Subject: Hand mill for wax foundation

Hello,

We supply small beekeepers who want to make foundation from their own wax instead of buying it in. We need a hand-cranked bench roller mill that presses the honeycomb pattern into both faces of a plain wax sheet. We expect to sell 600 a year and need a works cost of about €650.

Sheets are up to 175 mm wide and fed at 35 to 40 °C. The bees fix the cell at 5.4 mm across flats, and the pattern must run on without a seam. The cell floor must be adjustable from 0.2 to 1.0 mm, separately at each side of the sheet, and the mill should open to 2 mm to free a stuck sheet. The patterns on the two faces must nest. Owners must be able to correct this by half a cell each way, around and along. Closing the mill too far must not ruin the pattern.

Please allow for 2 kN pushing the rollers apart and 15 N m to turn them. The hand should not need more than 60 N, including on a neglected machine. At one turn of the handle a second, a 400 mm sheet should pass in four seconds. When something jams, people will lean on the handle with 200 N, and nothing may break.

The mill is bolted to a bench top 300 mm wide and 500 mm long. The handle may swing past the bench's end. Two people carry it in and out for the season, so please keep it under 45 kg.

Soapy water keeps the wax from sticking. The machine should hold a supply that wets the pattern, and it must empty without being unbolted. Expect splashes, damp sheds and little maintenance.

Regards,
Purchasing, beekeeping supplies

**Design reasoning**

**What the wax and the hand ask for**

The 2 kN splits into 1 kN at each roller end. It must return through the frame without opening a 0.2 mm gap much.

The 200 N jam load sets the drive. With a 300 mm crank it gives 200 × 0.3 = 60 N m. A 23:45 reduction raises that to 117 N m on the upper shaft. A jam in the nip holds both rollers alike, so about 59 N m crosses to the lower one. A neglected machine sets the crank's length: at 242 mm it would need about 70 N at the hand.

**Choosing the roller and the drive**

A seamless pattern needs a whole number of cells round the roller. Fifty cells of 5.4 mm give 86 mm diameter. The axes are then 85.4 mm apart at a 0.2 mm floor, because the 0.8 mm deep dies nest.

| Choice | Taken | Alternative | Why it loses |
|---|---|---|---|
| Roller size | 50 cells, 86 mm | 36 cells, 62 mm | leaves 29 mm between the 32 mm bushes for two block walls and the lift springs |
| | | 70 cells, 120 mm | rollers and timing gears add about 8 kg and the frame grows too, past 45 kg |
| Roller material | aluminium | steel | adds 4.2 kg a roller, about 46 kg in all |
| Crank drive | 23:45 teeth | crank straight on a roller shaft | 15 / 0.3 = 50 N before any friction, but (15 + 5) / 0.3 = 67 N with the friction of oiled bushes |
| | | 3:1 gears | 1.48 roller turns × 3 = 4.4 s a sheet |
| Crank position | beyond the bench's end | 80 mm crank above the bench | 15 / 1.96 / 0.08 = 96 N before friction |

The pinion runs loose on the lower shaft, which saves a third shaft and its bearings. It turns the upper shaft, and a 1:1 pair at the other end drives the lower roller back from it. Keying the pinion to the lower shaft would lock the train. A 2.5:1 pair on these centres would need a 19-tooth pinion. Its 41 mm root is smaller than the 48 mm sleeve that carries the crank.

**Setting the gap at each end**

Each shaft end runs in a block that slides in a slot of the frame. The lower blocks rest on the slot floors. Springs push the upper blocks up against two M8 screws in the caps. One turn moves an end 1.25 mm, and a lock nut holds the setting. Each block rocks on two dowels, so one end can be set without binding the other.

Horns on the upper and lower blocks meet 0.05 mm below the 0.2 mm setting, while dies that are in register are still apart. Upwards, the caps stop the blocks after 2 mm.

That lift spreads the gears from 85.4 to 87.4 mm. Teeth with a normal addendum would drop to a contact ratio of 0.8 and lose mesh. An addendum of 1.2 modules keeps it at 1.1.

**Keeping the shafts stiff**

Stiffness settles the shafts, not strength. About 83 mm of bare shaft lies between the roller's end and the middle of its bearing. At 25 mm diameter it would bend 1000 × 83³ / (3 × 210 000 × 19 175) = 0.047 mm, on both shafts. At 40 mm it bends 0.007 mm. The shafts are therefore about 40 mm or more beside the rollers and drop to 25 mm only at the journals.

**Making the two patterns nest**

Around: the upper timing gear swivels on its shaft. A lug on it sits between two opposed screws in a phasing block fixed to the shaft. Backing off one screw and advancing the other swings the roller about 6° each way. Half a cell is 3.6°.

Along: the lower roller slides on its key between two ring nuts, up to 4.7 mm each way. Half a cell is 3.1 mm, as its corners lie along the axis.

The gear end locates both shafts with 0.05 mm of float, so the setting stays put. The crank end has 2 mm of room.

**Water under the roller**

The frame is also the trough. Its rim is at 48 mm and the lower roller reaches down to about 42 mm, so a nearly full trough wets the lower pattern. The upper one gets only what the lower one carries up. A plug in the end wall drains it in place, but for the last 1.1 mm. The long arm of a hexagon key reaches it under the timing gears' cover.

**Materials and processes at 600 a year**

This volume pays for casting patterns but not for dies. The cost aim favours repeated pieces: one sleeve serves both rollers and one block serves all four bearings. It also decides for plain bushes, and for engraving the rollers at indexed positions with standard cutters.

| Pieces | Material | Process and what it asks |
|---|---|---|
| Frame, caps, crank arm | cast iron, painted | sand cast, fitting faces machined; draft, fillets, machining stock |
| Bearing blocks | cast iron, zinc plated | milled from bar, bored, reamed |
| Roller sleeves | aluminium 6061-T6 | turned, broached, engraved on a keyed arbor; tapered grooves that a pointed cutter reaches |
| Shafts | steel C45, zinc plated | turned between centres, threaded, keyways milled, ground; thread reliefs |
| Gears, pinion | steel C45 | hobbed, teeth induction hardened; room for the hob to run out |
| Drive lug, spindle | steel C45 | turned, flats milled |
| Phasing block | mild steel S235, blackened | milled, bored, cross-drilled, tapped |
| Timing cover | mild steel S235, painted | front cut from 1.5 mm sheet, rim bent from strip and welded on, with two tubes for the screws; rounded corners |
| Ring nuts | stainless steel 303 | turned, notched, tapped |
| Collar | free-cutting steel 11SMnPb30 | turned, tapped |
| Grip | acetal | turned from rod |
| Lift springs | spring steel | coiled, closed ends |

Bought parts are the oil-soaked bronze bushes, dowels, keys, screws, nuts, brass-tipped locking screws and drain plug.

**Building it from the bottom up**

1. Fit the drain plug. Key the lower roller on its shaft, run up the ring nuts, add the blocks with their bushes and dowels, then press on the timing gear to a feeler gauge.
2. Lower this set into the slots and stand the four springs on its blocks.
3. Shrink the upper sleeve on at 120 °C, add its blocks and the reduction gear, and lower the set onto the springs.
4. Bolt on the caps. Add the upper timing gear with its lug, then the phasing block and its screws.
5. Fit the pinion, the cover of its gears, the crank, collar, grip and nip guards. The cover and guards aren't in the model yet.
6. Enter the gap screws, close the gap onto the register spacers (still to be modelled) and set the register on trial wax. Then back off the screws, move the spacers aside, set the gap, lock everything and cover the timing gears.

**Check against the brief**

| Target | Verdict |
|---|---|
| 175 mm sheet | met: 196.5 mm of pattern |
| 5.4 mm cell, no seam | met: 50 whole cells |
| Floor 0.2 to 1.0 mm, each side | missed at the thin end: 2 kN opens the thinnest setting to an estimated 0.25 mm or more, as it also takes up 0.065 mm of clearance in the bushes and under the lower roller. The horns must be shortened by 0.05 mm or more a pair, half on each block, to be settled by a trial at 2 kN, with the unloaded dies still apart. The thick end is met |
| Opens to 2 mm | met: 2.2 mm at the cell floor, with 1.4 mm between the circles of the die tips |
| Half a cell of correction | met: about 6° around for 3.6°, 4.7 mm along for 3.1 mm |
| Pattern survives overclosing | to be tested in register: the horns meet first, but once shortened they leave a floor of 0.15 − 0.05 = 0.10 mm or less, and the engraving varies it by about as much. Missed out of register: the tips can touch from 86 mm between axes, so the gap must be opened before the register is changed. Until trial wax shows the patterns nesting, a captive spacer between the horns at each end must hold the axes above 86 mm |
| 60 N at the hand, even neglected | met with oiled bushes, not shown with dry ones: a 242 mm crank would need 45 N with oiled bushes (friction 0.1) and about 70 N with dry or dirty ones (0.3). The 300 mm crank needs 45 × 242 / 300 = 36 N and 70 × 242 / 300 = 56 N, to be measured with dry bushes as the 70 N is an estimate. Above 60 N the crank must grow longer. Going from 242 to 300 mm already costs a quarter more jam torque |
| 400 mm sheet in 4 s | met: 1.48 × 45/23 = 2.9 turns, 2.9 s |
| 200 N on the handle | missed by the drive lug, the rest to be tested with the 300 mm crank: the lug, 25.5 mm off the axis, sees about 2300 × 8 / 83 = 220 MPa, and twice that if something holds the lower roller alone, which the test must include. That 440 MPa is past the yield of normalised C45, about 340 MPa, so the lug must be thicker or of quenched and tempered 42CrMo4. The grip spindle's neck sees 200 × 50 / 82 = 120 MPa, the pinion teeth about 125 MPa and the arm about 30 MPa; the hold of the set screws on the upper shaft, and of the crank's side screw on the pinion sleeve, needs proof, or a key or cross pin instead |
| 300 × 500 mm bench | met: 249 mm over the feet, 455 mm from the bench's end to the screw heads on the timing cover |
| Under 45 kg | met by estimate: 38 kg before the nip guards and the reduction gears' cover, to be weighed with them |
| Holds water, wets the pattern, drains in place | holding met. Draining missed: 18 − 11.8 / 2 − 11 = 1.1 mm stays on the trough's floor, so the hole must sit lower or the floor slope to it. The drain opens 18 mm above the bench, so the water must be led off the top. Wetting is met for the lower pattern and to be tested for the upper one, which a sheet cuts off from the lower; if wax sticks, it needs a wet brush |
| Damp, little maintenance | to be tested: plated, painted or stainless parts and oil-soaked bushes serve it, but the gears are bare steel and the springs, drain plug and phasing parts only blackened. They need oiling, and plating or stainless steel where they still rust |
| €650 | not costed: sand castings, repeated pieces, plain bushes and indexed engraving serve it, but quotes must confirm it before release |

One question stays open. Indexed engraving only approximates the facets, so the floor varies by about 0.1 mm within a cell, half the thinnest setting. Unless the buyer agrees to that, the facets need finer engraving. A steel cover on two screws closes off the timing gears, which would otherwise draw in a finger or a sleeve. It comes off for oiling and for setting the register. The reduction gears and nip are open, with no guard, so users must keep fingers and sleeves clear. That isn't enough: the reduction gears need a fixed cover too, and each side of the nip a guard that passes the sheet but no finger. Trial sheets must show that a soft edge finds its way out, since no hand can then pick it off a roller. The reduction gear runs 4 mm from the crank arm and stands higher than the cap's ends. Its cover must close behind the gear and still pass over it, and the crank may have to move outward to make room.

The model that follows doesn't have these yet, and each holds up its release:

- guarding of the reduction gears and the nip
- a stronger drive lug
- proof from the 60 N and 200 N tests
- horn height and register spacers
- a lower drain hole or a sloping trough floor
- quotes that confirm the €650

design.py (build123d, millimetres) builds the pieces and their assembly, and ends with product, the parts list, where each made piece names the folder of its shop programs. Its other words: bodies: what moves as one, the first standing still; joins: how the copies of a body hold; joints: a tree, each at 0 in the pose drawn; after: joints that move first; holds_by: the pair that keeps a setting, or hand, or load; stops: copies that meet at the end of a range; couples: gears, screws, belts and cables; followers: pushed along until they touch; springs: their two ends; order: each copy with the way it comes from, and how far; show: about six seconds of the product at work; edge: stands at a table's edge; yearly: how many are made in a year; spec: the ratings, loads, sizes and flows of such a product; turn: leaves its place by turning. Part 1 of 2:

FILE: design.py
"""Hand-cranked beeswax foundation mill. The shafts lie along Y, the timing gears at -Y and the crank at +Y."""
from math import acos, cos, degrees, pi, radians, sin, sqrt, tan

from build123d import *


# Rollers: hexagonal dies with three facets, their corners along the axis
ROLLER_D = 86
ROLLER_BORE, ROLLER_CORE_D = 42, 76
SEAT_L, EASED_D, EASED_RAMP = 45, 43, 2  # the bore fits at its ends and is eased between them
CELLS = 50  # 5.4 mm worker cells round the roller
FACET_DEPTH, ROOT_D, LAND = 0.8, 83.2, 0.02
FLANK = 22
CELL_CORNER = pi * ROLLER_D / CELLS / sqrt(3)
RING_PITCH = 1.5 * CELL_CORNER
RINGS = 42
ROLLER_L = RINGS * RING_PITCH
CELL_FLOOR, CLOSE, LIFT = 0.2, 0.05, 2  # the thinnest wax between the dies, and the upper roller's way down and up from there
LOWER_Z = 85
UPPER_Z = LOWER_Z + ROLLER_D - FACET_DEPTH + CELL_FLOOR

# Frame
FRAME_L, BASE_W, BASE_Z, SHOULDER_Z, TOP_Z = 400, 198, 4, 54, 209
UPRIGHT_W, UPRIGHT_T, UPRIGHT_R, UPRIGHT_TAPER, FLARE_R = 118, 30, 11, 1.5, 22
TROUGH_W, TROUGH_WALL, FLOOR_Z, RIM_Z, CAST_R = 186, 8, 11, 48, 4
FEET_W, FOOT_W, FOOT_L, FOOT_Z = 249, 31, 26, 22
FOOT_HOLES, FOOT_HOLE_D = (224, 375), 9
DRAIN_D, DRAIN_Z = 13.5, 18
DRAIN_BORE, DRAIN_TAP_DEPTH, PLUG_SUNK = 11.8, 14, 6  # G1/4 port
PLUG_D, PLUG_PITCH, PLUG_L, PLUG_SOCKET = 13.157, 1.337, 10, (7, 5)  # DIN 906 R1/4
PLUG_AT = [0, PLUG_SUNK - FRAME_L / 2, DRAIN_Z]
SLOT_W, SLOT_R = 60, 9
PAD_W, PAD_H = 84, 3  # round the slot on each inner face
GUIDE_W, GUIDE_T, GUIDE_R, GUIDE_RISE = 74, 10.05, 21, 6  # grooves in the slot's flanks for the blocks' dowels
DRAFT, STOCK = 1, 2.5
LEAN = (TOP_Z - BASE_Z) * tan(radians(DRAFT))
UPRIGHT_Y, END_WALL_T = FRAME_L / 2 - LEAN - UPRIGHT_T / 2, UPRIGHT_T + 2 * LEAN

# Caps and their screws
CAP_H, ARCH_W, ARCH_H, BOSS_D, BOSS_H, BLEND_R = 11.5, 70, 19, 21, 22, 2
CAP_BOLT_X, CAP_BOLT_L, CAP_HOLE_D, SPOT_D, SPOT_DEPTH = 45, 25, 6.6, 16, 1.5
CAP_TAP_DEPTH, CAP_DRILL_DEPTH = 17, 22
GAP_SCREW_L, GAP_PITCH = 45, 1.25

# Bearing blocks, bushes and lift springs
BLOCK_W, BLOCK_L, BLOCK_R, LEAD_IN = SLOT_W - 0.08, 36, 10, 2
BLOCK_IN = (UPPER_Z - LOWER_Z - CLOSE) / 2  # from the bore to the horns' pads: the blocks meet before the dies do
HORN_PAD_L, HORN_PAD_H = 8, 1  # short, so that a block can still rock
BLOCK_OUT = TOP_Z - UPPER_Z - LIFT  # from the bore to the other pads: the caps end the lift with the gears still in mesh
SPRING_FACE, SPRING_BAY_W, SCREW_FACE, SCREW_BAY_W, BAY_R = 27, 46, 31, 32, 8.5  # floors of the two bays, from the bore
DOWEL_D, DOWEL_L, DOWEL_HOLE_D, DOWEL_OUT = 10, 20, 9.98, 6.5  # each block rocks on two, so that the ends can be set singly
OIL_HOLE_D, OIL_HOLE_Z = 4, 9  # a well on the back of each porous bush
BUSH_BORE, BUSH_D, BUSH_L, BUSH_FLANGE_D, BUSH_FLANGE_T, BUSH_EDGE = 25, 32, 20, 39, 3.5, 0.6
SPRING_X, POCKET_D, POCKET_DEPTH = 12, 14, 6
SPRING_D, SPRING_WIRE, SPRING_COILS, SPRING_FREE = 13, 1.8, 10, 53
END_FLOAT, END_ROOM = 0.05, 2  # the gear end locates each shaft; at the crank end it is free to grow
SLOT_Z, SPRING_Z = LOWER_Z - BLOCK_OUT, LOWER_Z + SPRING_FACE - POCKET_DEPTH
SPRING_L = UPPER_Z - LOWER_Z - 2 * (SPRING_FACE - POCKET_DEPTH)
THRUST_Y, GEAR_Y = (UPRIGHT_Y + side * (BLOCK_L / 2 + BUSH_FLANGE_T + END_FLOAT / 2) for side in (-1, 1))
FREE_Y, DRIVE_Y = THRUST_Y - END_ROOM, GEAR_Y + END_ROOM

# Gears
MODULE, PRESSURE_ANGLE, GEAR_T, GEAR_BORE = 2.5, 20, 20, 22
ADDENDUM = 1.2 * MODULE  # long teeth keep a contact ratio of 1.1 at full lift
TIMING_TEETH = 34
WHEEL_TEETH, PINION_TEETH = 45, 23
PINION_L, SLEEVE_D, SLEEVE_FLAT, SLEEVE_FLAT_L = 50, 48, 1, 12
PINION_BORE, PINION_BUSH_D = 20, 26
GEAR_FACE = GEAR_Y + GEAR_T
LOWER_GEAR_T = GEAR_T - 1  # the phasing block sweeps over its teeth

# Parallel keys to DIN 6885: width, height, length, depth in the shaft, depth in the hub
GEAR_KEY = 6, 6, 20, 3.5, 2.8
ROLLER_KEY = 12, 8, 50, 5, 3.3

# Phasing block and drive lug
PHASER_W, PHASER_T, PHASER_HEEL, PHASER_R = 44, 16, 20, 43
LUG_R, LUG_HOLE_D, LUG_D, LUG_FLATS, LUG_OUT = 25.5, 15, 10, 8, 12
PHASING_SCREW_L, SET_SCREW_L = 30, 20
SHAFT_FLATS, SHAFT_FLAT_L = 23, 8  # under the set screws

# Cover of the timing gears, with room for the phasing screws to swing and lift
COVER_W, COVER_H, COVER_T, COVER_R = 108, 192, 1.5, 10  # inside width and height, sheet, inside corners
COVER_Z, COVER_SEAT_Y, COVER_RIM, COVER_DEPTH = 130, 197, 3, 48  # the rim and the inside of the front, from the seats
COVER_SCREW_X, COVER_SCREW_L, COVER_TUBE_D = 45, 60, 12

# Crank
CRANK_R, ARM_T, ARM_BEND_R, ARM_EDGE_R, ARM_DRAFT, ARM_BOSS_D, ARM_BOSS_H = 300, 12, 70, 2, 2, 29, 21
ARM_LINE = [(0, 0, 18), (18, 50, 16), (-22, 261, 12.5), (0, CRANK_R, 14)]  # offset, radius and half width of the S
HUB_D, HUB_H, HUB_SCREW_L = 80, 26, 20
GRIP_D, GRIP_NECK_D, GRIP_L, GRIP_EDGE_R = 27, 24, 95, 2
SPINDLE_D, SPINDLE_HEAD_D, SPINDLE_HEAD_H, SPINDLE_FLATS, GRIP_PLAY = 18, 22, 7, 19, 0.3
SPINDLE_THREAD, SPINDLE_PITCH, SPINDLE_NECK_D, SPINDLE_NECK_L, SPINDLE_NECK_R = 12, 1.75, 9.4, 4, 1
COLLAR_D, COLLAR_T, COLLAR_SCREW_L = 36, 12, 8
ARM_Y, COLLAR_Y = DRIVE_Y + PINION_L - HUB_H, DRIVE_Y + PINION_L + 0.2

# Shafts
RUN, SLIDE, EDGE = 0.04, 0.05, 0.5  # running clearance, that of the lower roller on its shaft, chamfer
TIGHT, ROLLER_TIGHT, LUG_TIGHT, KEY_TIGHT = 0.04, 0.05, 0.025, 0.03  # interference of the gears, the upper roller, the lug and the gear keys
UPPER_ENDS, LOWER_ENDS = (-242, 226), (-227, 268)
CENTRE_HOLE, WIDE_CENTRE_HOLE = (4, 9, 10), (6, 16, 16)  # pilot, mouth of the 60 degree cone, depth
JOURNAL_D = BUSH_BORE - RUN
THREAD_D, THREAD_PITCH, RELIEF_D, RELIEF_W, SLIDE_Y = 40, 1.5, 37.6, 4, 89
SHOULDER_D, NECK_D = 50, 40  # of the upper shaft, on each side of its roller
RING_NUT_D, RING_NUT_T, NOTCH_W, NOTCH_DEPTH = 58, 12, 6, 3
LOCK_TURN, LOCK_L, LOCK_SOCKET, LOCK_TIP_D, LOCK_TIP_OUT = 45, 8, (3, 3.5), 2.9, 1.4  # brass-tipped M6 screw in each ring nut
UPPER_STEPS = [(JOURNAL_D, -THRUST_Y), (SHOULDER_D, -ROLLER_L / 2), (ROLLER_BORE + ROLLER_TIGHT, ROLLER_L / 2), (NECK_D, FREE_Y),
               (JOURNAL_D, DRIVE_Y), (GEAR_BORE + TIGHT, UPPER_ENDS[1])]
LOWER_STEPS = [(GEAR_BORE + TIGHT, EDGE - GEAR_Y), (JOURNAL_D, -THRUST_Y), (THREAD_D, -SLIDE_Y - RELIEF_W), (RELIEF_D, -SLIDE_Y),
               (ROLLER_BORE - SLIDE, SLIDE_Y), (RELIEF_D, SLIDE_Y + RELIEF_W), (THREAD_D, FREE_Y), (JOURNAL_D, DRIVE_Y),
               (PINION_BORE - RUN, LOWER_ENDS[1])]
UPPER_KEY_Y, LOWER_KEY_Y = UPPER_ENDS[1] - GEAR_KEY[2] / 2, LOWER_ENDS[0] + GEAR_KEY[2] / 2
PHASER_Y = -GEAR_FACE - PHASER_T / 2

UPPER_TURN = 30
LOWER_TURN = 8.5 * 360 / CELLS - UPPER_TURN
REGISTER = CELL_CORNER - RING_PITCH
TIMING_TURN = 14.5 * 360 / TIMING_TEETH - LOWER_TURN
LUG_TURN = UPPER_TURN + 90 - TIMING_TURN
CRANK_TURN = 0.5 * 360 / PINION_TEETH

HEXAGONS = {6: (10, 4), 8: (13, 5.3)}  # ISO 4017: across flats, height of the head
NUT_H = 6.8  # ISO 4032 M8
UP = (Align.CENTER, Align.CENTER, Align.MIN)
DOWN = (Align.CENTER, Align.CENTER, Align.MAX)


def stepped(start, steps, nose=1):
    """Half section (radius, z) of a shaft with chamfered outer corners; a step is a diameter and the z where it ends."""
    points, sizes = [], [0, *(d for d, _ in steps), 0]
    for before, (d, end), after in zip(sizes, steps, sizes[2:]):
        lead, tail = (min(1, (d - other) / 4) if other else 1 for other in (before, after))
        lead = lead if before else nose
        points += [(d / 2 - lead, start), (d / 2, start + lead)] if lead > 0 else [(d / 2, start)]
        points += [(d / 2, end - tail), (d / 2 - tail, end)] if tail > 0 else [(d / 2, end)]
        start = end
    return points


UPPER_SECTION = stepped(UPPER_ENDS[0], UPPER_STEPS)
LOWER_SECTION = stepped(LOWER_ENDS[0], LOWER_STEPS)
BORE_SECTION = [(d / 2, z - ROLLER_L / 2) for d, z in ((ROLLER_BORE + 2 * EDGE, 0), (ROLLER_BORE, EDGE), (ROLLER_BORE, SEAT_L), (EASED_D, SEAT_L + EASED_RAMP))]
LUG_SECTION = stepped(-LUG_OUT, [(LUG_D + LUG_TIGHT, GEAR_T - 1)], nose=EDGE)
SPINDLE_END = ARM_BOSS_H + GRIP_L + 2 * GRIP_PLAY
SPINDLE_SECTION = [*stepped(0, [(SPINDLE_THREAD, ARM_BOSS_H)])[:2], (SPINDLE_THREAD / 2, ARM_BOSS_H), ((SPINDLE_D - GRIP_PLAY) / 2, ARM_BOSS_H),
                   ((SPINDLE_D - GRIP_PLAY) / 2, SPINDLE_END), (SPINDLE_HEAD_D / 2, SPINDLE_END),
                   *stepped(SPINDLE_END, [(SPINDLE_HEAD_D, SPINDLE_END + SPINDLE_HEAD_H)])[2:]]


def turned(section):
    with BuildPart() as body:
        with BuildSketch(Plane.XZ):
            Polygon((0, section[0][1]), *section, (0, section[-1][1]), align=None)
        revolve(axis=Axis.Z)
    return body.part


def ring(outer, bore, length, edge=EDGE):
    with BuildPart() as body:
        Cylinder(outer / 2, length, align=UP)
        Hole(bore / 2)
        chamfer(body.edges().filter_by(GeomType.CIRCLE), edge)
    return body.part


def end_wall_casting():
    top = TOP_Z + STOCK
    waist = UPRIGHT_W / 2 + (TOP_Z - SHOULDER_Z) * tan(radians(UPRIGHT_TAPER))
    side = [(BASE_W / 2, BASE_Z), (BASE_W / 2 - (SHOULDER_Z - BASE_Z) * tan(radians(DRAFT)), SHOULDER_Z),
            (waist, SHOULDER_Z), (UPRIGHT_W / 2, top)]
    with BuildPart() as wall:
        with BuildSketch(Plane.XZ) as outline:
            Polygon(*side, *[(-x, z) for x, z in side[::-1]], align=None)
            fillet([v for v in outline.vertices() if abs(abs(v.X) - waist) < 0.01], FLARE_R)
        extrude(amount=END_WALL_T / 2, both=True)
        draft(wall.faces().filter_by(Axis.Y), Plane.XY.offset(BASE_Z), DRAFT)
        rims = [e for face in wall.faces().sort_by(SortBy.AREA)[-2:] for e in face.edges()]
        fillet([e for e in rims if SHOULDER_Z - 1 < e.center().Z < TOP_Z], UPRIGHT_R)
        fillet([e for face in wall.faces().sort_by(Axis.X)[::len(wall.faces()) - 1] for e in face.edges() if e.center().Z > BASE_Z + 1], CAST_R)
        with BuildSketch(Plane.XY.offset(BASE_Z)), Locations((0, -PAD_H - END_WALL_T / 2)):
            RectangleRounded(PAD_W + 2 * LEAN, END_WALL_T / 2, PAD_H + LEAN, align=(Align.CENTER, Align.MIN))
        extrude(amount=top - BASE_Z, taper=DRAFT)
        with BuildSketch(Plane.XZ) as slot:
            with Locations((0, SLOT_Z + STOCK)):
                Trapezoid(SLOT_W - 4 * STOCK, top, 90 + DRAFT, align=(Align.CENTER, Align.MIN))
            fillet(slot.vertices(), CAST_R)
        extrude(amount=END_WALL_T, both=True, mode=Mode.SUBTRACT)
    return wall.part


def frame_casting():
    """The frame as it leaves the sand, with stock under the feet, in the slots and on the cap seats."""
    with BuildPart() as basin:
        with BuildSketch(Plane.XY.offset(FLOOR_Z)):
            RectangleRounded(TROUGH_W - 2 * TROUGH_WALL - 2, FRAME_L - 2 * END_WALL_T - 2, 2 * CAST_R)
        extrude(amount=RIM_Z, taper=-DRAFT)
        fillet(basin.edges().group_by(Axis.Z)[0], CAST_R)
    with BuildPart() as casting:
        with BuildSketch(Plane.XY.offset(BASE_Z)):
            Rectangle(TROUGH_W, 2 * UPRIGHT_Y)
        extrude(amount=RIM_Z - BASE_Z, taper=DRAFT)
        add(basin.part, mode=Mode.SUBTRACT)
        fillet(casting.edges().group_by(Axis.Z)[-1].filter_by(Axis.Y).sort_by(SortBy.LENGTH)[-2:], CAST_R / 2)
        with Locations(*[Rot(Z=turn) * Pos(Y=UPRIGHT_Y) for turn in (0, 180)]):
            add(end_wall_casting())
        with BuildSketch(Plane.XY.offset(BASE_Z)) as feet:
            with GridLocations(FEET_W - FOOT_W, FRAME_L - FOOT_L, 2, 2):
                Rectangle(FOOT_W, FOOT_L)
        extrude(amount=FOOT_Z - BASE_Z, taper=DRAFT)
        fillet([e for e in casting.edges().filter_by(Axis.Y) if abs(e.center().Z - FOOT_Z) < 0.01 and abs(e.center().X) < BASE_W / 2], BLEND_R)
        extrude(feet.sketch, amount=-BASE_Z - STOCK, taper=DRAFT)
    return casting.part


def make_frame():
    with BuildPart() as frame:
        add(frame_casting())
        split(bisect_by=Plane.XY)
        split(bisect_by=Plane.XY.offset(TOP_Z), keep=Keep.BOTTOM)
        with BuildSketch(Plane.XZ):
            with Locations((0, SLOT_Z)):
                RectangleRounded(SLOT_W, TOP_Z, SLOT_R, align=(Align.CENTER, Align.MIN))
        extrude(amount=FRAME_L, both=True, mode=Mode.SUBTRACT)
        with BuildSketch(Plane.XZ.offset(UPRIGHT_Y), Plane.XZ.offset(-UPRIGHT_Y)):
            with Locations((0, SLOT_Z + GUIDE_RISE)):
                RectangleRounded(GUIDE_W, TOP_Z, GUIDE_R, align=(Align.CENTER, Align.MIN))
        extrude(amount=GUIDE_T / 2, both=True, mode=Mode.SUBTRACT)
        with Locations(Plane.XZ.offset(FRAME_L / 2) * Pos(0, DRAIN_Z)):
            for d, depth in ((DRAIN_D, PLUG_SUNK), (PLUG_D, PLUG_SUNK + DRAIN_TAP_DEPTH), (DRAIN_BORE, END_WALL_T + 2 * CAST_R)):
                Cylinder(d / 2, depth, align=DOWN, mode=Mode.SUBTRACT)
        with Locations((0, 0, FOOT_Z)), GridLocations(*FOOT_HOLES, 2, 2):
            Hole(FOOT_HOLE_D / 2, FOOT_Z)
        with Locations((0, 0, TOP_Z)), GridLocations(2 * CAP_BOLT_X, 2 * UPRIGHT_Y, 2, 2):
            Hole(3, CAP_TAP_DEPTH)  # M6
            Hole(2.5, CAP_DRILL_DEPTH)
        with Locations(*[Plane.XZ.offset(COVER_SEAT_Y) * Pos(x, COVER_Z) for x in (-COVER_SCREW_X, COVER_SCREW_X)]):
            Cylinder(SPOT_D / 2, COVER_RIM, align=UP, mode=Mode.SUBTRACT)
            for d, depth in ((6, CAP_TAP_DEPTH), (5, CAP_DRILL_DEPTH)):  # M6
                Cylinder(d / 2, depth, align=DOWN, mode=Mode.SUBTRACT)
    return frame.part


def cap_casting():
    """Flat side down, with stock under it and on the boss."""
    top, under = CAP_H + SPOT_DEPTH, -STOCK
    with BuildPart() as casting:
        with BuildSketch(Plane.XY.offset(under)):
            RectangleRounded(UPRIGHT_W, UPRIGHT_T, UPRIGHT_R)
        extrude(amount=ARCH_H + 2 * STOCK, taper=DRAFT)
        with BuildSketch(Plane.XZ):
            with BuildLine():
                ThreePointArc((-ARCH_W / 2, top), (0, ARCH_H), (ARCH_W / 2, top))
                Polyline((ARCH_W / 2, top), (UPRIGHT_W, top), (UPRIGHT_W, under), (-UPRIGHT_W, under), (-UPRIGHT_W, top), (-ARCH_W / 2, top))
            make_face()
        extrude(amount=UPRIGHT_T, both=True, mode=Mode.INTERSECT)
        crown = casting.edges().filter_by(lambda e: e.bounding_box().min.Z > CAP_H)
        fillet(crown - crown.filter_by(Axis.Y).sort_by(SortBy.LENGTH)[-2:], BLEND_R)
        with BuildSketch(Plane.XY.offset(CAP_H)):
            Circle(BOSS_D / 2)
        extrude(amount=BOSS_H + STOCK - CAP_H, taper=3 * DRAFT)
        fillet([e for e in casting.edges(Select.NEW) if e.center().Z < BOSS_H], BLEND_R)
    return casting.part


def make_cap():
    with BuildPart() as cap:
        add(cap_casting())
        split(bisect_by=Plane.XY)
        split(bisect_by=Plane.XY.offset(BOSS_H), keep=Keep.BOTTOM)
        Hole(4)  # M8
        with Locations((0, 0, CAP_H + SPOT_DEPTH)), GridLocations(2 * CAP_BOLT_X, 0, 2, 1):
            CounterBoreHole(CAP_HOLE_D / 2, SPOT_D / 2, SPOT_DEPTH)
    return cap.part


def make_bearing_block():
    """The bore lies along Z; the springs' bay opens toward +Y and the gap screw's toward -Y, each between two horns."""
    with BuildPart() as block:
        with BuildSketch() as body:
            with Locations((0, (BLOCK_IN - BLOCK_OUT) / 2)):
                Rectangle(BLOCK_W, BLOCK_IN + BLOCK_OUT)
            fillet(body.vertices().group_by(Axis.Y)[0], BLOCK_R)
            chamfer(body.vertices().group_by(Axis.Y)[-1], LEAD_IN)
            for y, width, side in ((SPRING_FACE, SPRING_BAY_W, Align.MIN), (-SCREW_FACE, SCREW_BAY_W, Align.MAX)):
                with Locations((0, y)):
                    RectangleRounded(width, BLOCK_W, BAY_R, align=(Align.CENTER, side), mode=Mode.SUBTRACT)
        extrude(amount=BLOCK_L / 2, both=True)
        with Locations(*[(0, y, z * (BLOCK_L + HORN_PAD_L) / 2) for y in (BLOCK_IN, -BLOCK_OUT) for z in (-1, 1)]):
            Box(BLOCK_W, 2 * HORN_PAD_H, BLOCK_L, mode=Mode.SUBTRACT)
        Hole(BUSH_D / 2)
        chamfer(block.edges().filter_by(lambda e: e.is_closed), EDGE)
        with Locations(Plane.YZ):
            Hole(DOWEL_HOLE_D / 2)
        with Locations(Plane.XZ), GridLocations(0, 2 * OIL_HOLE_Z, 1, 2):
            Hole(OIL_HOLE_D / 2)
        with Locations(Pos(Y=SPRING_FACE) * Rot(X=-90)), GridLocations(2 * SPRING_X, 0, 2, 1):
            Hole(POCKET_D / 2, POCKET_DEPTH)
    return block.part


def hub_keyway(bore, key, play=0):
    with BuildPart() as cutter:
        Box(bore / 2 + key[4], key[0] + play, 2 * ROLLER_L, align=(Align.MIN, Align.CENTER, Align.CENTER))
    return cutter.part

def make_die():
    """One cell's die on +Z: a tapered hexagon whose tip has three rhombic facets."""
    foot = ROOT_D / 2 - 0.1
    half = foot * tan(pi / CELLS)
    with BuildPart() as die:
        with BuildSketch(Plane.XY.offset(foot)):
            side = [(half, -CELL_CORNER / 2), (half, CELL_CORNER / 2), (0, CELL_CORNER)]
            Polygon(*side, *[(-x, -y) for x, y in side], align=None)
            offset(amount=-LAND / 2, kind=Kind.INTERSECTION)
        extrude(amount=ROLLER_D / 2 - foot + 0.3, taper=FLANK)
        for angle in (0, 120, 240):
            facet = Plane((0, 0, ROLLER_D / 2), z_dir=Vector(0, -FACET_DEPTH, CELL_CORNER).rotate(Axis.Z, angle))
            split(bisect_by=facet, keep=Keep.BOTTOM)
    return die.part


def make_roller_sleeve():
    """One row of staggered dies, repeated round a keyed core. The upper roller is the same piece, turned end for end."""
    rings, die = RINGS // 2, make_die()
    with BuildPart() as core:
        Cylinder(ROLLER_CORE_D / 2, ROLLER_L)
        add(turned([*BORE_SECTION, *[(r, -z) for r, z in BORE_SECTION[::-1]]]), mode=Mode.SUBTRACT)
        add(hub_keyway(ROLLER_BORE, ROLLER_KEY, RUN), mode=Mode.SUBTRACT)
    with BuildPart() as row:
        with BuildSketch():
            RegularPolygon(ROOT_D / 2, CELLS, major_radius=False)
        extrude(amount=ROLLER_L / 2, both=True)
        with Locations(*[Pos(Z=i * RING_PITCH) * Rot(Z=k * 180 / CELLS) * Plane.YZ.location
                         for i in range(-rings, rings + 1) for k in range(3) if (i + k) % 2 == 0]):
            add(die)
        Cylinder(ROLLER_D, ROLLER_L, 360 / CELLS, align=(Align.NONE, Align.NONE, Align.CENTER), mode=Mode.INTERSECT)
        Hole(ROLLER_CORE_D / 2)
    skin = Compound([f for f in row.faces() if f.bounding_box().min.X > ROLLER_CORE_D / 2 or abs(f.center().Z) > ROLLER_L / 2 - 0.001])
    rows = [face for k in range(CELLS) for face in (Rot(Z=k * 360 / CELLS) * skin).faces()]
    return Solid(Shell([*core.faces().sort_by(SortBy.AREA)[:-1], *rows]))


def key_seat(d, key):
    """Where a key lies in a shaft of that diameter: on +X, its length along Z."""
    return Plane((d / 2 - key[3], 0, 0), x_dir=(0, 0, 1), z_dir=(1, 0, 0)).location

def shaft_body(section, first_hole, gear_key_z):
    """A shaft with its centre holes, the roller's keyway, and the gear's tight keyway open to the end."""
    with BuildPart() as shaft:
        add(turned(section))
        ends = Pos(Z=section[0][1]) * Rot(X=180), Pos(Z=section[-1][1])
        for end, (pilot, mouth, depth) in zip(ends, (first_hole, CENTRE_HOLE)):
            with Locations(end):
                CounterSinkHole(pilot / 2, mouth / 2, depth, 60)
        with BuildSketch(key_seat(ROLLER_BORE, ROLLER_KEY)):
            SlotOverall(ROLLER_KEY[2], ROLLER_KEY[0])
        with BuildSketch(Pos(Z=gear_key_z + GEAR_KEY[0] * gear_key_z / abs(gear_key_z)) * key_seat(GEAR_BORE, GEAR_KEY)):
            SlotOverall(GEAR_KEY[2] + 2 * GEAR_KEY[0], GEAR_KEY[0] - KEY_TIGHT)
        extrude(amount=ROLLER_KEY[1], mode=Mode.SUBTRACT)
    return shaft.part


def make_upper_shaft():
    with BuildPart() as shaft:
        add(shaft_body(UPPER_SECTION, WIDE_CENTRE_HOLE, UPPER_KEY_Y))
        with Locations((0, 0, PHASER_Y)), PolarLocations(SHAFT_FLATS / 2, 2):
            Box(BUSH_BORE, BUSH_BORE, SHAFT_FLAT_L, align=(Align.MIN, Align.CENTER, Align.CENTER), mode=Mode.SUBTRACT)
    return shaft.part


def make_lower_shaft():
    return shaft_body(LOWER_SECTION, CENTRE_HOLE, LOWER_KEY_Y)


def lock_seat(r):
    """At that radius on the line of a ring nut's locking screw, Z outward."""
    return Rot(Z=LOCK_TURN) * Pos(r, 0, RING_NUT_T / 2) * Rot(Y=90)


def make_ring_nut():
    with BuildPart() as nut:
        add(ring(RING_NUT_D, THREAD_D, RING_NUT_T))
        with PolarLocations(RING_NUT_D / 2, 4):
            Box(2 * NOTCH_DEPTH, NOTCH_W, RING_NUT_T, align=UP, mode=Mode.SUBTRACT)
        with Locations(lock_seat(0)):
            Cylinder(3, RING_NUT_D, align=UP, mode=Mode.SUBTRACT)  # M6
    return nut.part


def spur_gear(teeth, width=GEAR_T):
    """An involute wheel on z = 0 with a tooth on +X."""
    angle, pitch_r = radians(PRESSURE_ANGLE), MODULE * teeth / 2
    base_r, root_r, tip_r = pitch_r * cos(angle), pitch_r - 1.25 * MODULE, pitch_r + ADDENDUM

    def flank(r):
        roll = acos(min(base_r / r, 1))
        half = pi / 2 / teeth + tan(angle) - angle - tan(roll) + roll
        return r * cos(half), r * sin(half)

    with BuildLine() as tooth:
        face = ThreePointArc(flank(root_r + 0.4 * MODULE), flank(pitch_r), flank(tip_r))
        gap = Vector(root_r, 0).rotate(Axis.Z, 180 / teeth)
        TangentArc(gap, face @ 0, tangent=gap.rotate(Axis.Z, -90))
        mirror(about=Plane.XZ)
        x, y = flank(tip_r)
        ThreePointArc((x, y), (tip_r, 0), (x, -y))
    with BuildPart() as gear:
        with BuildSketch():
            make_face([edge.rotate(Axis.Z, k * 360 / teeth) for k in range(teeth) for edge in tooth.edges()])
        extrude(amount=width)
    return gear.part


def bored_gear(teeth, bore, width=GEAR_T):
    with BuildPart() as gear:
        add(spur_gear(teeth, width))
        Hole(bore / 2)
        chamfer(gear.edges().filter_by(lambda e: e.is_closed), 2 * EDGE)
    return gear.part


def keyed_gear(teeth, width=GEAR_T):
    with BuildPart() as gear:
        add(bored_gear(teeth, GEAR_BORE, width))
        add(hub_keyway(GEAR_BORE, GEAR_KEY), mode=Mode.SUBTRACT)
    return gear.part


def make_lower_timing_gear():
    return keyed_gear(TIMING_TEETH, LOWER_GEAR_T)


def make_upper_timing_gear():
    with BuildPart() as gear:
        add(bored_gear(TIMING_TEETH, BUSH_BORE))
        with PolarLocations(LUG_R, 1, LUG_TURN):
            Hole(LUG_D / 2)
    return gear.part


def make_reduction_gear():
    return keyed_gear(WHEEL_TEETH)


def make_pinion():
    """The sleeve carries the crank, whose screw bears on a flat toward -Y."""
    with BuildPart() as pinion:
        add(spur_gear(PINION_TEETH))
        Cylinder(SLEEVE_D / 2 - RUN / 2, PINION_L, align=UP)
        fillet([e for e in pinion.edges() if e.is_closed and e.center().Z < PINION_L], EDGE)
        Hole(PINION_BUSH_D / 2)
        chamfer([e for e in pinion.edges() if e.is_closed and abs(e.center().Z - GEAR_T) > 1], EDGE)
        with Locations((0, SLEEVE_FLAT - SLEEVE_D / 2, PINION_L - HUB_H / 2)):
            Box(SLEEVE_D, SLEEVE_D, SLEEVE_FLAT_L, align=(Align.CENTER, Align.MAX, Align.CENTER), mode=Mode.SUBTRACT)
    return pinion.part


def make_drive_lug():
    with BuildPart() as lug:
        add(turned(LUG_SECTION))
        with PolarLocations(LUG_FLATS / 2, 2):
            Box(LUG_D, 2 * LUG_D, LUG_OUT, align=(Align.MIN, Align.CENTER, Align.MAX), mode=Mode.SUBTRACT)
    return lug.part


def make_phasing_block():
    with BuildPart() as block:
        with BuildSketch():
            with Locations((0, -PHASER_HEEL)):
                Rectangle(PHASER_W, 2 * PHASER_R, align=(Align.CENTER, Align.MIN))
            Circle(PHASER_R, mode=Mode.INTERSECT)
        extrude(amount=PHASER_T / 2, both=True)
        Hole(BUSH_BORE / 2)
        with Locations((0, LUG_R)):
            Hole(LUG_HOLE_D / 2)
        with Locations(Plane.YZ), Locations((0, 0), (LUG_R, 0)):
            Hole(3)  # M6 from both sides
    return block.part


def make_timing_cover():
    """A tray open toward -Z; its screws pass through two tubes that stand on the frame at z = 0."""
    with BuildPart() as cover:
        with BuildSketch(Plane.XY.offset(COVER_RIM)):
            RectangleRounded(COVER_W + 2 * COVER_T, COVER_H + 2 * COVER_T, COVER_R + COVER_T)
        extrude(amount=COVER_DEPTH + COVER_T - COVER_RIM)
        with BuildSketch(Plane.XY.offset(COVER_RIM)):
            RectangleRounded(COVER_W, COVER_H, COVER_R)
        extrude(amount=COVER_DEPTH - COVER_RIM, mode=Mode.SUBTRACT)
        with GridLocations(2 * COVER_SCREW_X, 0, 2, 1):
            Cylinder(COVER_TUBE_D / 2, COVER_DEPTH, align=UP)
            Hole(CAP_HOLE_D / 2)
    return cover.part


def arm_edge(side):
    return [(x + side * half, -r) for x, r, half in ARM_LINE]


def crank_arm_casting():
    """Flat back on z = 0, the grip's boss toward -Y, stock on hub and boss."""
    with BuildPart() as casting:
        with BuildSketch():
            with BuildLine():
                for side in (-1, 1):
                    FilletPolyline(arm_edge(side), radius=ARM_BEND_R)
                for end in (0, -1):
                    Line(arm_edge(-1)[end], arm_edge(1)[end])
            make_face()
        extrude(amount=ARM_T, taper=ARM_DRAFT)
        fillet(casting.edges().group_by(Axis.Z)[-1], ARM_EDGE_R)
        for y, d, height in ((0, HUB_D, HUB_H), (-CRANK_R, ARM_BOSS_D, ARM_BOSS_H)):
            with BuildSketch(), Locations((0, y)):
                Circle(d / 2)
            extrude(amount=height + STOCK, taper=ARM_DRAFT)
        fillet([e for e in casting.edges().filter_by(GeomType.CIRCLE) if abs(e.center().Z - ARM_T) < 0.01 and e.radius < HUB_D], BLEND_R)
    return casting.part


def make_crank_arm():
    with BuildPart() as arm:
        add(crank_arm_casting())
        with Locations((0, 0, HUB_H), (0, -CRANK_R, ARM_BOSS_H)):
            Cylinder(HUB_D, 2 * STOCK, align=UP, mode=Mode.SUBTRACT)
        Hole(SLEEVE_D / 2)
        with Locations((0, -CRANK_R)):
            Hole(SPINDLE_THREAD / 2)
        with Locations(Pos(Z=HUB_H / 2) * Rot(Y=90)):
            Cylinder(4, HUB_D, align=UP, mode=Mode.SUBTRACT)  # M8
    return arm.part


def make_collar():
    with BuildPart() as collar:
        add(ring(COLLAR_D, PINION_BORE, COLLAR_T))
        with Locations(Pos(Z=COLLAR_T / 2) * Rot(Y=90)):
            Cylinder(3, COLLAR_D, align=UP, mode=Mode.SUBTRACT)  # M6
    return collar.part


def make_spindle():
    """A spanner on the head's flats draws the full shoulder up to the arm."""
    with BuildPart() as spindle:
        add(turned(SPINDLE_SECTION))
        with BuildSketch(Plane.XZ) as relief, Locations((SPINDLE_NECK_D / 2, ARM_BOSS_H)):
            Rectangle(SPINDLE_D, SPINDLE_NECK_L, align=(Align.MIN, Align.MAX))
            fillet(relief.vertices().group_by(Axis.X)[0], SPINDLE_NECK_R)
        revolve(axis=Axis.Z, mode=Mode.SUBTRACT)
        with Locations((0, 0, SPINDLE_END)), PolarLocations(SPINDLE_FLATS / 2, 2):
            Box(SPINDLE_HEAD_D, SPINDLE_HEAD_D, SPINDLE_HEAD_H, align=(Align.MIN, Align.CENTER, Align.MIN), mode=Mode.SUBTRACT)
    return spindle.part


def make_grip():
    with BuildPart() as grip:
        Cone(GRIP_NECK_D / 2, GRIP_D / 2, GRIP_L, align=UP)
        fillet(grip.edges().filter_by(GeomType.CIRCLE), GRIP_EDGE_R)
        Hole(SPINDLE_D / 2)
    return grip.part


def make_spring():
    with BuildPart() as spring:
        Cylinder(SPRING_D / 2, SPRING_L, align=UP)
        Hole(SPRING_D / 2 - SPRING_WIRE)
    return spring.part


def make_flanged_bush():
    with BuildPart() as bush:
        with Locations((0, 0, BUSH_FLANGE_T)):
            Cylinder(BUSH_D / 2, BUSH_L, align=DOWN)
            Cylinder(BUSH_FLANGE_D / 2, BUSH_FLANGE_T, align=DOWN)
        Hole(BUSH_BORE / 2)
        rims = bush.edges().filter_by(GeomType.CIRCLE).group_by(Axis.Z)
        chamfer(rims[0] + rims[-1], BUSH_EDGE)
    return bush.part


def make_key(key):
    width, height, length = key[:3]
    with BuildPart() as body:
        with BuildSketch():
            SlotOverall(length, width)
        extrude(amount=height)
        chamfer(body.edges().filter_by(Plane.XY), width / 20)
    return body.part


def hexagon(flats, height):
    with BuildPart() as head:
        with BuildSketch():
            RegularPolygon(flats / 2, 6, major_radius=False)
        extrude(amount=height)
        with BuildSketch(Plane.XZ):
            Polygon((0, 0), (flats / 2, 0), (flats / 2 + height / 2, height / 2), (flats / 2, height), (0, height), align=None)
        revolve(axis=Axis.Z, mode=Mode.INTERSECT)
    return head.part


def make_set_screw(d, length):
    with BuildPart() as screw:
        Cylinder(d / 2, length, align=DOWN)
        chamfer(screw.edges().sort_by(Axis.Z)[0], 0.6)
    return screw.part


def make_hex_screw(d, length):
    with BuildPart() as screw:
        add(hexagon(*HEXAGONS[d]))
        add(make_set_screw(d, length))
    return screw.part


def make_nut():
    with BuildPart() as nut:
        add(hexagon(HEXAGONS[8][0], NUT_H))
        Hole(4)
    return nut.part


def make_dowel():
    with BuildPart() as pin:
        Cylinder(DOWEL_D / 2, DOWEL_L, align=UP)
        chamfer(pin.edges().filter_by(GeomType.CIRCLE), EDGE)
    return pin.part


def socket(flats, depth):
    with BuildPart() as key:
        with BuildSketch():
            RegularPolygon(flats / 2, 6, major_radius=False)
        extrude(amount=-depth)
    return key.part


def make_locking_tip():
    with BuildPart() as tip:
        Cylinder(LOCK_TIP_D / 2, 2 * LOCK_TIP_OUT, align=UP)
    return tip.part


def make_locking_screw():
    with BuildPart() as screw:
        with Locations((0, 0, LOCK_L)):
            add(make_set_screw(6, LOCK_L - LOCK_TIP_OUT))
            add(socket(*LOCK_SOCKET), mode=Mode.SUBTRACT)
        add(make_locking_tip(), mode=Mode.SUBTRACT)
    return screw.part


def make_drain_plug():
    with BuildPart() as plug:
        Cylinder(PLUG_D / 2, PLUG_L, align=DOWN)  # the thread tapers 1:16
        chamfer(plug.edges().filter_by(GeomType.CIRCLE), 0.6 * PLUG_PITCH)
        add(socket(*PLUG_SOCKET), mode=Mode.SUBTRACT)
    return plug.part


def on_axis(z, turn=0):
    """A frame whose Z runs along +Y at that height, turned about it."""
    return Pos(Z=z) * Rot(X=-90) * Rot(Z=turn)


if __name__ == "__main__":
    lower, upper, crank = on_axis(LOWER_Z, LOWER_TURN), on_axis(UPPER_Z, UPPER_TURN), on_axis(LOWER_Z, CRANK_TURN)
    ends = [Rot(Z=180), Rot(Z=0)]
    blocks = [end * on_axis(z, turn) * Pos(Z=UPRIGHT_Y) for z, turn in ((LOWER_Z, 180), (UPPER_Z, 0)) for end in ends]
    caps = [end * Pos(0, UPRIGHT_Y, TOP_Z) for end in ends]
    phaser, sides = upper * Pos(Z=PHASER_Y), [Rot(Y=-90), Rot(Y=90)]
    registered, handle = lower * Pos(Z=REGISTER), crank * Pos(0, -CRANK_R, ARM_Y)
    faces, sleeve = [Rot(X=180), Rot(X=0)], make_roller_sleeve()
    cap, block, bush, spring, ring_nut = make_cap(), make_bearing_block(), make_flanged_bush(), make_spring(), make_ring_nut()
    ring_nuts = [registered * face * Pos(Z=ROLLER_L / 2) for face in faces]
    dowel, locking_screw, locking_tip = make_dowel(), make_locking_screw(), make_locking_tip()
    gear_key, roller_key, nut = make_key(GEAR_KEY), make_key(ROLLER_KEY), make_nut()
    pinion_bush = ring(PINION_BUSH_D, PINION_BORE, PINION_L / 2, BUSH_EDGE)
    cap_bolt, gap_screw = make_hex_screw(6, CAP_BOLT_L), make_hex_screw(8, GAP_SCREW_L)
    phasing_screw, set_screw = make_hex_screw(6, PHASING_SCREW_L), make_hex_screw(6, SET_SCREW_L)
    covered, cover_screw = Pos(0, -COVER_SEAT_Y, COVER_Z) * Rot(X=90), make_hex_screw(6, COVER_SCREW_L)
    assembly = Compound(children=[
        make_frame(),  # Frame-1
        Pos(*PLUG_AT) * Rot(X=90) * make_drain_plug(),  # Drain plug-1
        *[place * cap for place in caps],  # Cap
        *[place * Pos(x, 0, CAP_H) * cap_bolt for place in caps for x in (-CAP_BOLT_X, CAP_BOLT_X)],  # Cap bolt
        *[end * Pos(0, UPRIGHT_Y, UPPER_Z + SCREW_FACE + GAP_SCREW_L) * gap_screw for end in ends],  # Gap screw
        *[place * Pos(Z=BOSS_H) * nut for place in caps],  # Lock nut
        *[place * block for place in blocks],  # Bearing block
        *[place * face * Pos(Z=BLOCK_L / 2) * bush for place in blocks for face in faces],  # Bush
        *[place * side * Pos(Z=BLOCK_W / 2 + DOWEL_OUT - DOWEL_L) * dowel for place in blocks for side in sides],  # Dowel
        *[end * Pos(x, UPRIGHT_Y, SPRING_Z) * spring for end in ends for x in (-SPRING_X, SPRING_X)],  # Lift spring
        lower * make_lower_shaft(),  # Lower shaft-1
        upper * make_upper_shaft(),  # Upper shaft-1
        registered * sleeve,  # Roller sleeve-1
        upper * Rot(X=180) * sleeve,  # Roller sleeve-2
        *[axis * key_seat(ROLLER_BORE, ROLLER_KEY) * roller_key for axis in (lower, upper)],  # Roller key
        *[place * ring_nut for place in ring_nuts],  # Ring nut
        *[place * lock_seat(THREAD_D / 2) * locking_screw for place in ring_nuts],  # Locking screw
        *[place * lock_seat(THREAD_D / 2) * locking_tip for place in ring_nuts],  # Locking tip
        lower * Pos(Z=LOWER_KEY_Y) * key_seat(GEAR_BORE, GEAR_KEY) * gear_key,  # Gear key-1
        upper * Pos(Z=UPPER_KEY_Y) * key_seat(GEAR_BORE, GEAR_KEY) * gear_key,  # Gear key-2
        lower * Pos(Z=-GEAR_Y - LOWER_GEAR_T) * make_lower_timing_gear(),  # Lower timing gear-1
        on_axis(UPPER_Z, TIMING_TURN) * Pos(Z=-GEAR_FACE) * make_upper_timing_gear(),  # Upper timing gear-1
        upper * Pos(0, LUG_R, -GEAR_FACE) * make_drive_lug(),  # Drive lug-1
        phaser * make_phasing_block(),  # Phasing block-1
        *[phaser * Pos(Y=LUG_R) * side * Pos(Z=LUG_FLATS / 2 + PHASING_SCREW_L) * Rot(Z=90) * phasing_screw for side in sides],  # Phasing screw
        *[phaser * side * Pos(Z=SHAFT_FLATS / 2 + SET_SCREW_L) * Rot(Z=90) * set_screw for side in sides],  # Set screw
        covered * make_timing_cover(),  # Timing cover-1
        *[covered * Pos(x, 0, COVER_DEPTH + COVER_T) * cover_screw for x in (-COVER_SCREW_X, COVER_SCREW_X)],  # Cover screw
        upper * Pos(Z=DRIVE_Y) * make_reduction_gear(),  # Reduction gear-1
        crank * Pos(Z=DRIVE_Y) * Rot(Z=90) * make_pinion(),  # Pinion-1
        *[crank * Pos(Z=DRIVE_Y + z) * pinion_bush for z in (0, PINION_L / 2)],  # Pinion bush
        crank * Pos(Z=ARM_Y) * make_crank_arm(),  # Crank arm-1
        crank * Pos(Z=ARM_Y + HUB_H / 2) * sides[1] * Pos(Z=SLEEVE_D / 2 - SLEEVE_FLAT + HUB_SCREW_L) * make_hex_screw(8, HUB_SCREW_L),  # Hub screw-1
        lower * Pos(Z=COLLAR_Y) * make_collar(),  # Collar-1
        lower * Pos(Z=COLLAR_Y + COLLAR_T / 2) * sides[1] * Pos(Z=(PINION_BORE - RUN) / 2 + COLLAR_SCREW_L) * make_set_screw(6, COLLAR_SCREW_L),  # Collar screw-1
        handle * make_spindle(),  # Spindle-1
        handle * Pos(Z=ARM_BOSS_H + GRIP_PLAY) * make_grip(),  # Grip-1
    ])

GREEN, BRONZE = "#0b8c7b paint", {"material": "sintered bronze SINT-A50, oil-soaked", "finish": "bronze, brass-coloured"}
GRIP_AT = [CRANK_R * sin(radians(CRANK_TURN)), ARM_Y, LOWER_Z + CRANK_R * cos(radians(CRANK_TURN))]
LOCKING_SCREW = "set screw with brass tip M6 x 8, socket 3"
FRONT, BACK, ABOVE, BELOW = [0, -1, 0], [0, 1, 0], [0, 0, 1], [0, 0, -1]

GAP_TURN, REGISTER_TURN = 360 * LIFT / GAP_PITCH, 360 * RING_PITCH / THREAD_PITCH
TILT, SLACK = degrees((LIFT + CLOSE) / (2 * UPRIGHT_Y)), 60
ENDS = (1, -UPRIGHT_Y), (2, UPRIGHT_Y)
OPEN = {f"gap screw {n}": GAP_TURN for n, _ in ENDS}


def made(name, material, finish, **more):
    return {name: {"folder": name.lower().replace(" ", "_"), "material": material, "finish": finish, **more}}


def thread(male, d, pitch, start, end):
    return {"male": male, "d": d, "pitch": pitch, "from": start, "to": end}


def put(copies, way, travel):
    return {"put": copies if isinstance(copies, list) else [copies], "from": way, "travel": travel}


def radial(turn):
    return [cos(radians(turn)), 0, -sin(radians(turn))]


def screw_joint(name, on, at, axis, pitch, travel, holds_by, **more):
    return {"name": name, "type": "screw", "on": on, "moves": name, "at": at, "axis": axis, "pitch": pitch,
            "range": [360 * end / pitch for end in travel], "holds_by": holds_by, **more}


def ring_nut_copies(n):
    return [f"Ring nut-{n}", f"Locking screw-{n}", f"Locking tip-{n}"]


def block_copies(n):
    """A block, its inner and outer bush, and its two dowels."""
    return [f"Bearing block-{n}", *[f"{piece}-{2 * n - k}" for piece in ("Bush", "Dowel") for k in (1, 0)]]


def fit_ring_nut(n, way, lock_turn):
    nut, *lock = ring_nut_copies(n)
    return put(nut, way, 180), put(lock, radial(lock_turn), 12)


def fit_block(n, way, side):
    block, inner, outer, first, second = block_copies(n)
    steps = [{"put": [block]}, put(inner, [-v for v in way], 25), put(outer, way, 25), put(first, [-side, 0, 0], 20), put(second, [side, 0, 0], 20)]
    return {"group": f"block {n}", "steps": steps}, put(f"@block {n}", way, 120)


def fit_gap_screw(n):
    return {"group": f"gap screw {n}", "steps": [{"put": [f"Gap screw-{n}"]}, put(f"Lock nut-{n}", BELOW, 40)]}, put(f"@gap screw {n}", ABOVE, 30)


SHAFT_THREADS = [thread(True, THREAD_D, THREAD_PITCH, [0, 0, s * y], [0, 0, s * (SLIDE_Y + RELIEF_W)]) for s, y in ((-1, THRUST_Y), (1, FREE_Y))]
product = {
    "name": "Beeswax foundation mill",
    "yearly": 600,
    "pieces": {
        **made("Frame", "cast iron", GREEN, threads=[thread(False, PLUG_D, PLUG_PITCH, PLUG_AT, [0, PLUG_AT[1] + DRAIN_TAP_DEPTH, DRAIN_Z])]),
        **made("Cap", "cast iron", GREEN, threads=[thread(False, 8, GAP_PITCH, [0, 0, 0], [0, 0, BOSS_H])]),
        **made("Crank arm", "cast iron", GREEN, threads=[thread(False, SPINDLE_THREAD, SPINDLE_PITCH, [0, -CRANK_R, 0], [0, -CRANK_R, ARM_BOSS_H])]),
        **made("Bearing block", "cast iron", "zinc steel"),
        **made("Roller sleeve", "aluminium 6061-T6", "aluminium"),
        **made("Upper shaft", "steel C45", "zinc steel"),
        **made("Lower shaft", "steel C45", "zinc steel", threads=SHAFT_THREADS),
        **made("Ring nut", "stainless steel 303", "stainless steel", threads=[thread(False, THREAD_D, THREAD_PITCH, [0, 0, 0], [0, 0, RING_NUT_T])]),
        **made("Lower timing gear", "steel C45", "dark steel"),
        **made("Upper timing gear", "steel C45", "dark steel"),
        **made("Reduction gear", "steel C45", "dark steel"),
        **made("Pinion", "steel C45", "dark steel"),
        **made("Drive lug", "steel C45", "blackened steel"),
        **made("Phasing block", "mild steel S235", "blackened steel"),
        **made("Timing cover", "mild steel S235", GREEN),
        **made("Collar", "free-cutting steel 11SMnPb30", "zinc steel"),
        **made("Spindle", "steel C45", "zinc steel",
               threads=[thread(True, SPINDLE_THREAD, SPINDLE_PITCH, [0, 0, 0], [0, 0, ARM_BOSS_H - SPINDLE_NECK_L])]),
        **made("Grip", "acetal (POM)", "black plastic"),
        **made("Lift spring", "spring steel", "blackened steel"),

        "Cap bolt": {"bought": f"ISO4017 M6x{CAP_BOLT_L}", "finish": GREEN},
        "Gap screw": {"bought": f"ISO4017 M8x{GAP_SCREW_L}", "finish": "zinc steel"},
        "Lock nut": {"bought": "ISO4032 M8", "finish": "zinc steel"},
        "Phasing screw": {"bought": f"ISO4017 M6x{PHASING_SCREW_L}", "finish": "zinc steel"},
        "Set screw": {"bought": f"ISO4017 M6x{SET_SCREW_L}", "finish": "zinc steel"},
        "Cover screw": {"bought": f"ISO4017 M6x{COVER_SCREW_L}", "finish": "zinc steel"},
        "Hub screw": {"bought": f"ISO4017 M8x{HUB_SCREW_L}", "finish": GREEN},
        "Collar screw": {"bought": f"ISO4026 M6x{COLLAR_SCREW_L}"},
        "Dowel": {"bought": f"ISO2338 {DOWEL_D}x{DOWEL_L}"},
        "Locking screw": {"bought": LOCKING_SCREW, "material": "steel, 45H", "finish": "black steel", "grams": 0.88,
                          "threads": [thread(True, 6, 1, [0, 0, LOCK_TIP_OUT], [0, 0, LOCK_L])]},
        "Locking tip": {"bought": LOCKING_SCREW, "material": "brass", "finish": "brass", "grams": 0.16},
        "Drain plug": {"bought": "taper screw plug DIN906 R1/4, steel, hexagon socket 7", "material": "mild steel S235", "finish": "blackened steel",
                       "grams": 8.1, "threads": [{**thread(True, PLUG_D, PLUG_PITCH, [0, 0, 0], [0, 0, -PLUG_L]), "taper": "1:16"}]},
        "Bush": {"bought": "flanged sintered bush 25 x 32 x 20, flange 39 x 3.5", **BRONZE, "grams": 50},
        "Pinion bush": {"bought": "sintered bronze bush 20 x 26 x 25", **BRONZE, "grams": 36},
        "Gear key": {"bought": "parallel key DIN6885 A 6 x 6 x 20, steel C45", "material": "steel C45", "finish": "bright steel", "grams": 5},
        "Roller key": {"bought": "parallel key DIN6885 A 12 x 8 x 50, steel C45", "material": "steel C45", "finish": "bright steel", "grams": 36},
    },
    "bodies": {
        "frame": ["Frame-1"],  # with the lower blocks, which weight and springs keep on the floors of the slots
        "lower roller": ["Lower shaft-1", "Roller key-1", "Gear key-1", "Lower timing gear-1", "Collar-1", "Collar screw-1"],
        "lower sleeve": ["Roller sleeve-1"],
        "upper blocks": block_copies(3) + block_copies(4),
        "upper roller": ["Upper shaft-1", "Roller sleeve-2", "Roller key-2", "Gear key-2", "Reduction gear-1", "Upper timing gear-1",
                         "Drive lug-1", "Phasing block-1", "Phasing screw-1", "Phasing screw-2", "Set screw-1", "Set screw-2"],
        "crank": ["Pinion-1", "Pinion bush-1", "Pinion bush-2", "Crank arm-1", "Hub screw-1", "Spindle-1"],
        "grip": ["Grip-1"],
        "drain plug": ["Drain plug-1"],
        **{f"{piece.lower()} {n}": [f"{piece}-{n}"] for piece in ("Gap screw", "Lock nut") for n in (1, 2)},
        **{f"ring nut {n}": ring_nut_copies(n) for n in (1, 2)},
    },
    "joins": [
        *[[copy, f"Bearing block-{n}", "press"] for n in (1, 2, 3, 4) for copy in block_copies(n)[1:]],
        *[[f"Pinion bush-{n}", "Pinion-1", "press"] for n in (1, 2)],
        ["Roller sleeve-2", "Upper shaft-1", "press"],  # shrunk on at 120 C
        ["Reduction gear-1", "Upper shaft-1", "press"], ["Lower timing gear-1", "Lower shaft-1", "press"],
        ["Drive lug-1", "Upper timing gear-1", "press"], ["Gear key-1", "Lower shaft-1", "press"], ["Gear key-2", "Upper shaft-1", "press"],
    ],
    "joints": [
        {"name": "crank", "type": "hinge", "on": "frame", "moves": "crank", "at": [0, DRIVE_Y, LOWER_Z], "axis": BACK, "holds_by": "hand"},
        {"name": "grip", "type": "hinge", "on": "crank", "moves": "grip", "at": GRIP_AT, "axis": BACK},
        {"name": "lower roller", "type": "hinge", "on": "frame", "moves": "lower roller", "at": [0, 0, LOWER_Z], "axis": BACK},
        # each end follows its own screw, and the blocks rock on their dowels
        {"name": "gap", "type": "turn-slide", "on": "frame", "moves": "upper blocks", "at": [0, -UPRIGHT_Y, UPPER_Z], "axis": ABOVE, "about": [1, 0, 0],
         "range": {"slide": [-CLOSE, LIFT], "turn": [-TILT, TILT]}},
        {"name": "upper roller", "type": "hinge", "on": "upper blocks", "moves": "upper roller", "at": [0, 0, UPPER_Z], "axis": BACK},
        # a gap screw backs off to its last turns in the cap
        *[screw_joint(f"gap screw {n}", "frame", [0, y, TOP_Z], ABOVE, GAP_PITCH, (-CLOSE, TOP_Z + BOSS_H - UPPER_Z - SCREW_FACE - 4 * GAP_PITCH),
                      [f"Lock nut-{n}", f"Cap-{n}"], after={f"lock nut {n}": SLACK}) for n, y in ENDS],
        *[screw_joint(f"lock nut {n}", f"gap screw {n}", [0, y, TOP_Z], ABOVE, GAP_PITCH, (0, UPPER_Z + SCREW_FACE + GAP_SCREW_L - TOP_Z - BOSS_H - NUT_H),
                      [f"Lock nut-{n}", f"Cap-{n}"]) for n, y in ENDS],
        *[screw_joint(f"ring nut {n}", "lower roller", [0, 0, LOWER_Z], way, THREAD_PITCH, (0, UPRIGHT_Y - (BLOCK_L + ROLLER_L) / 2 - RING_NUT_T - way[1] * REGISTER),
                      [f"Locking tip-{n}", "Lower shaft-1"]) for n, way in ((1, FRONT), (2, BACK))],
        {"name": "register", "type": "slide", "on": "lower roller", "moves": "lower sleeve", "at": [0, 0, LOWER_Z], "axis": BACK,
         "range": [-RING_PITCH, RING_PITCH], "holds_by": ["Ring nut-1", "Roller sleeve-1"],
         "after": {**OPEN, "ring nut 1": REGISTER_TURN, "ring nut 2": REGISTER_TURN}},
        screw_joint("drain plug", "frame", PLUG_AT, FRONT, PLUG_PITCH, (0, PLUG_L + PLUG_SUNK), ["Drain plug-1", "Frame-1"], comes_out=True),
    ],
    "stops": [{"joint": "gap.slide", "at": -CLOSE, "between": ["Bearing block-3", "Bearing block-1"]},
              {"joint": "gap.slide", "at": LIFT, "between": ["Bearing block-3", "Cap-1"]}],
    "couples": [
        {"follows": "upper roller", "drive": "crank", "ratio": -PINION_TEETH / WHEEL_TEETH, "between": ["Reduction gear-1", "Pinion-1"]},
        {"follows": "lower roller", "drive": "upper roller", "ratio": -1, "between": ["Lower timing gear-1", "Upper timing gear-1"]},
    ],
    "followers": [{"joint": "gap.slide", "between": ["Bearing block-3", "Gap screw-1"], "toward": 1},
                  {"joint": "gap.turn", "between": ["Bearing block-4", "Gap screw-2"], "toward": 1}],
    "springs": [{"copy": f"Lift spring-{n}", "from": ["frame", [x, y, SPRING_Z]], "to": ["upper blocks", [x, y, SPRING_Z + SPRING_L]]}
                for n, (x, y) in enumerate([(end * x, end * UPRIGHT_Y) for end in (-1, 1) for x in (-SPRING_X, SPRING_X)], 1)],
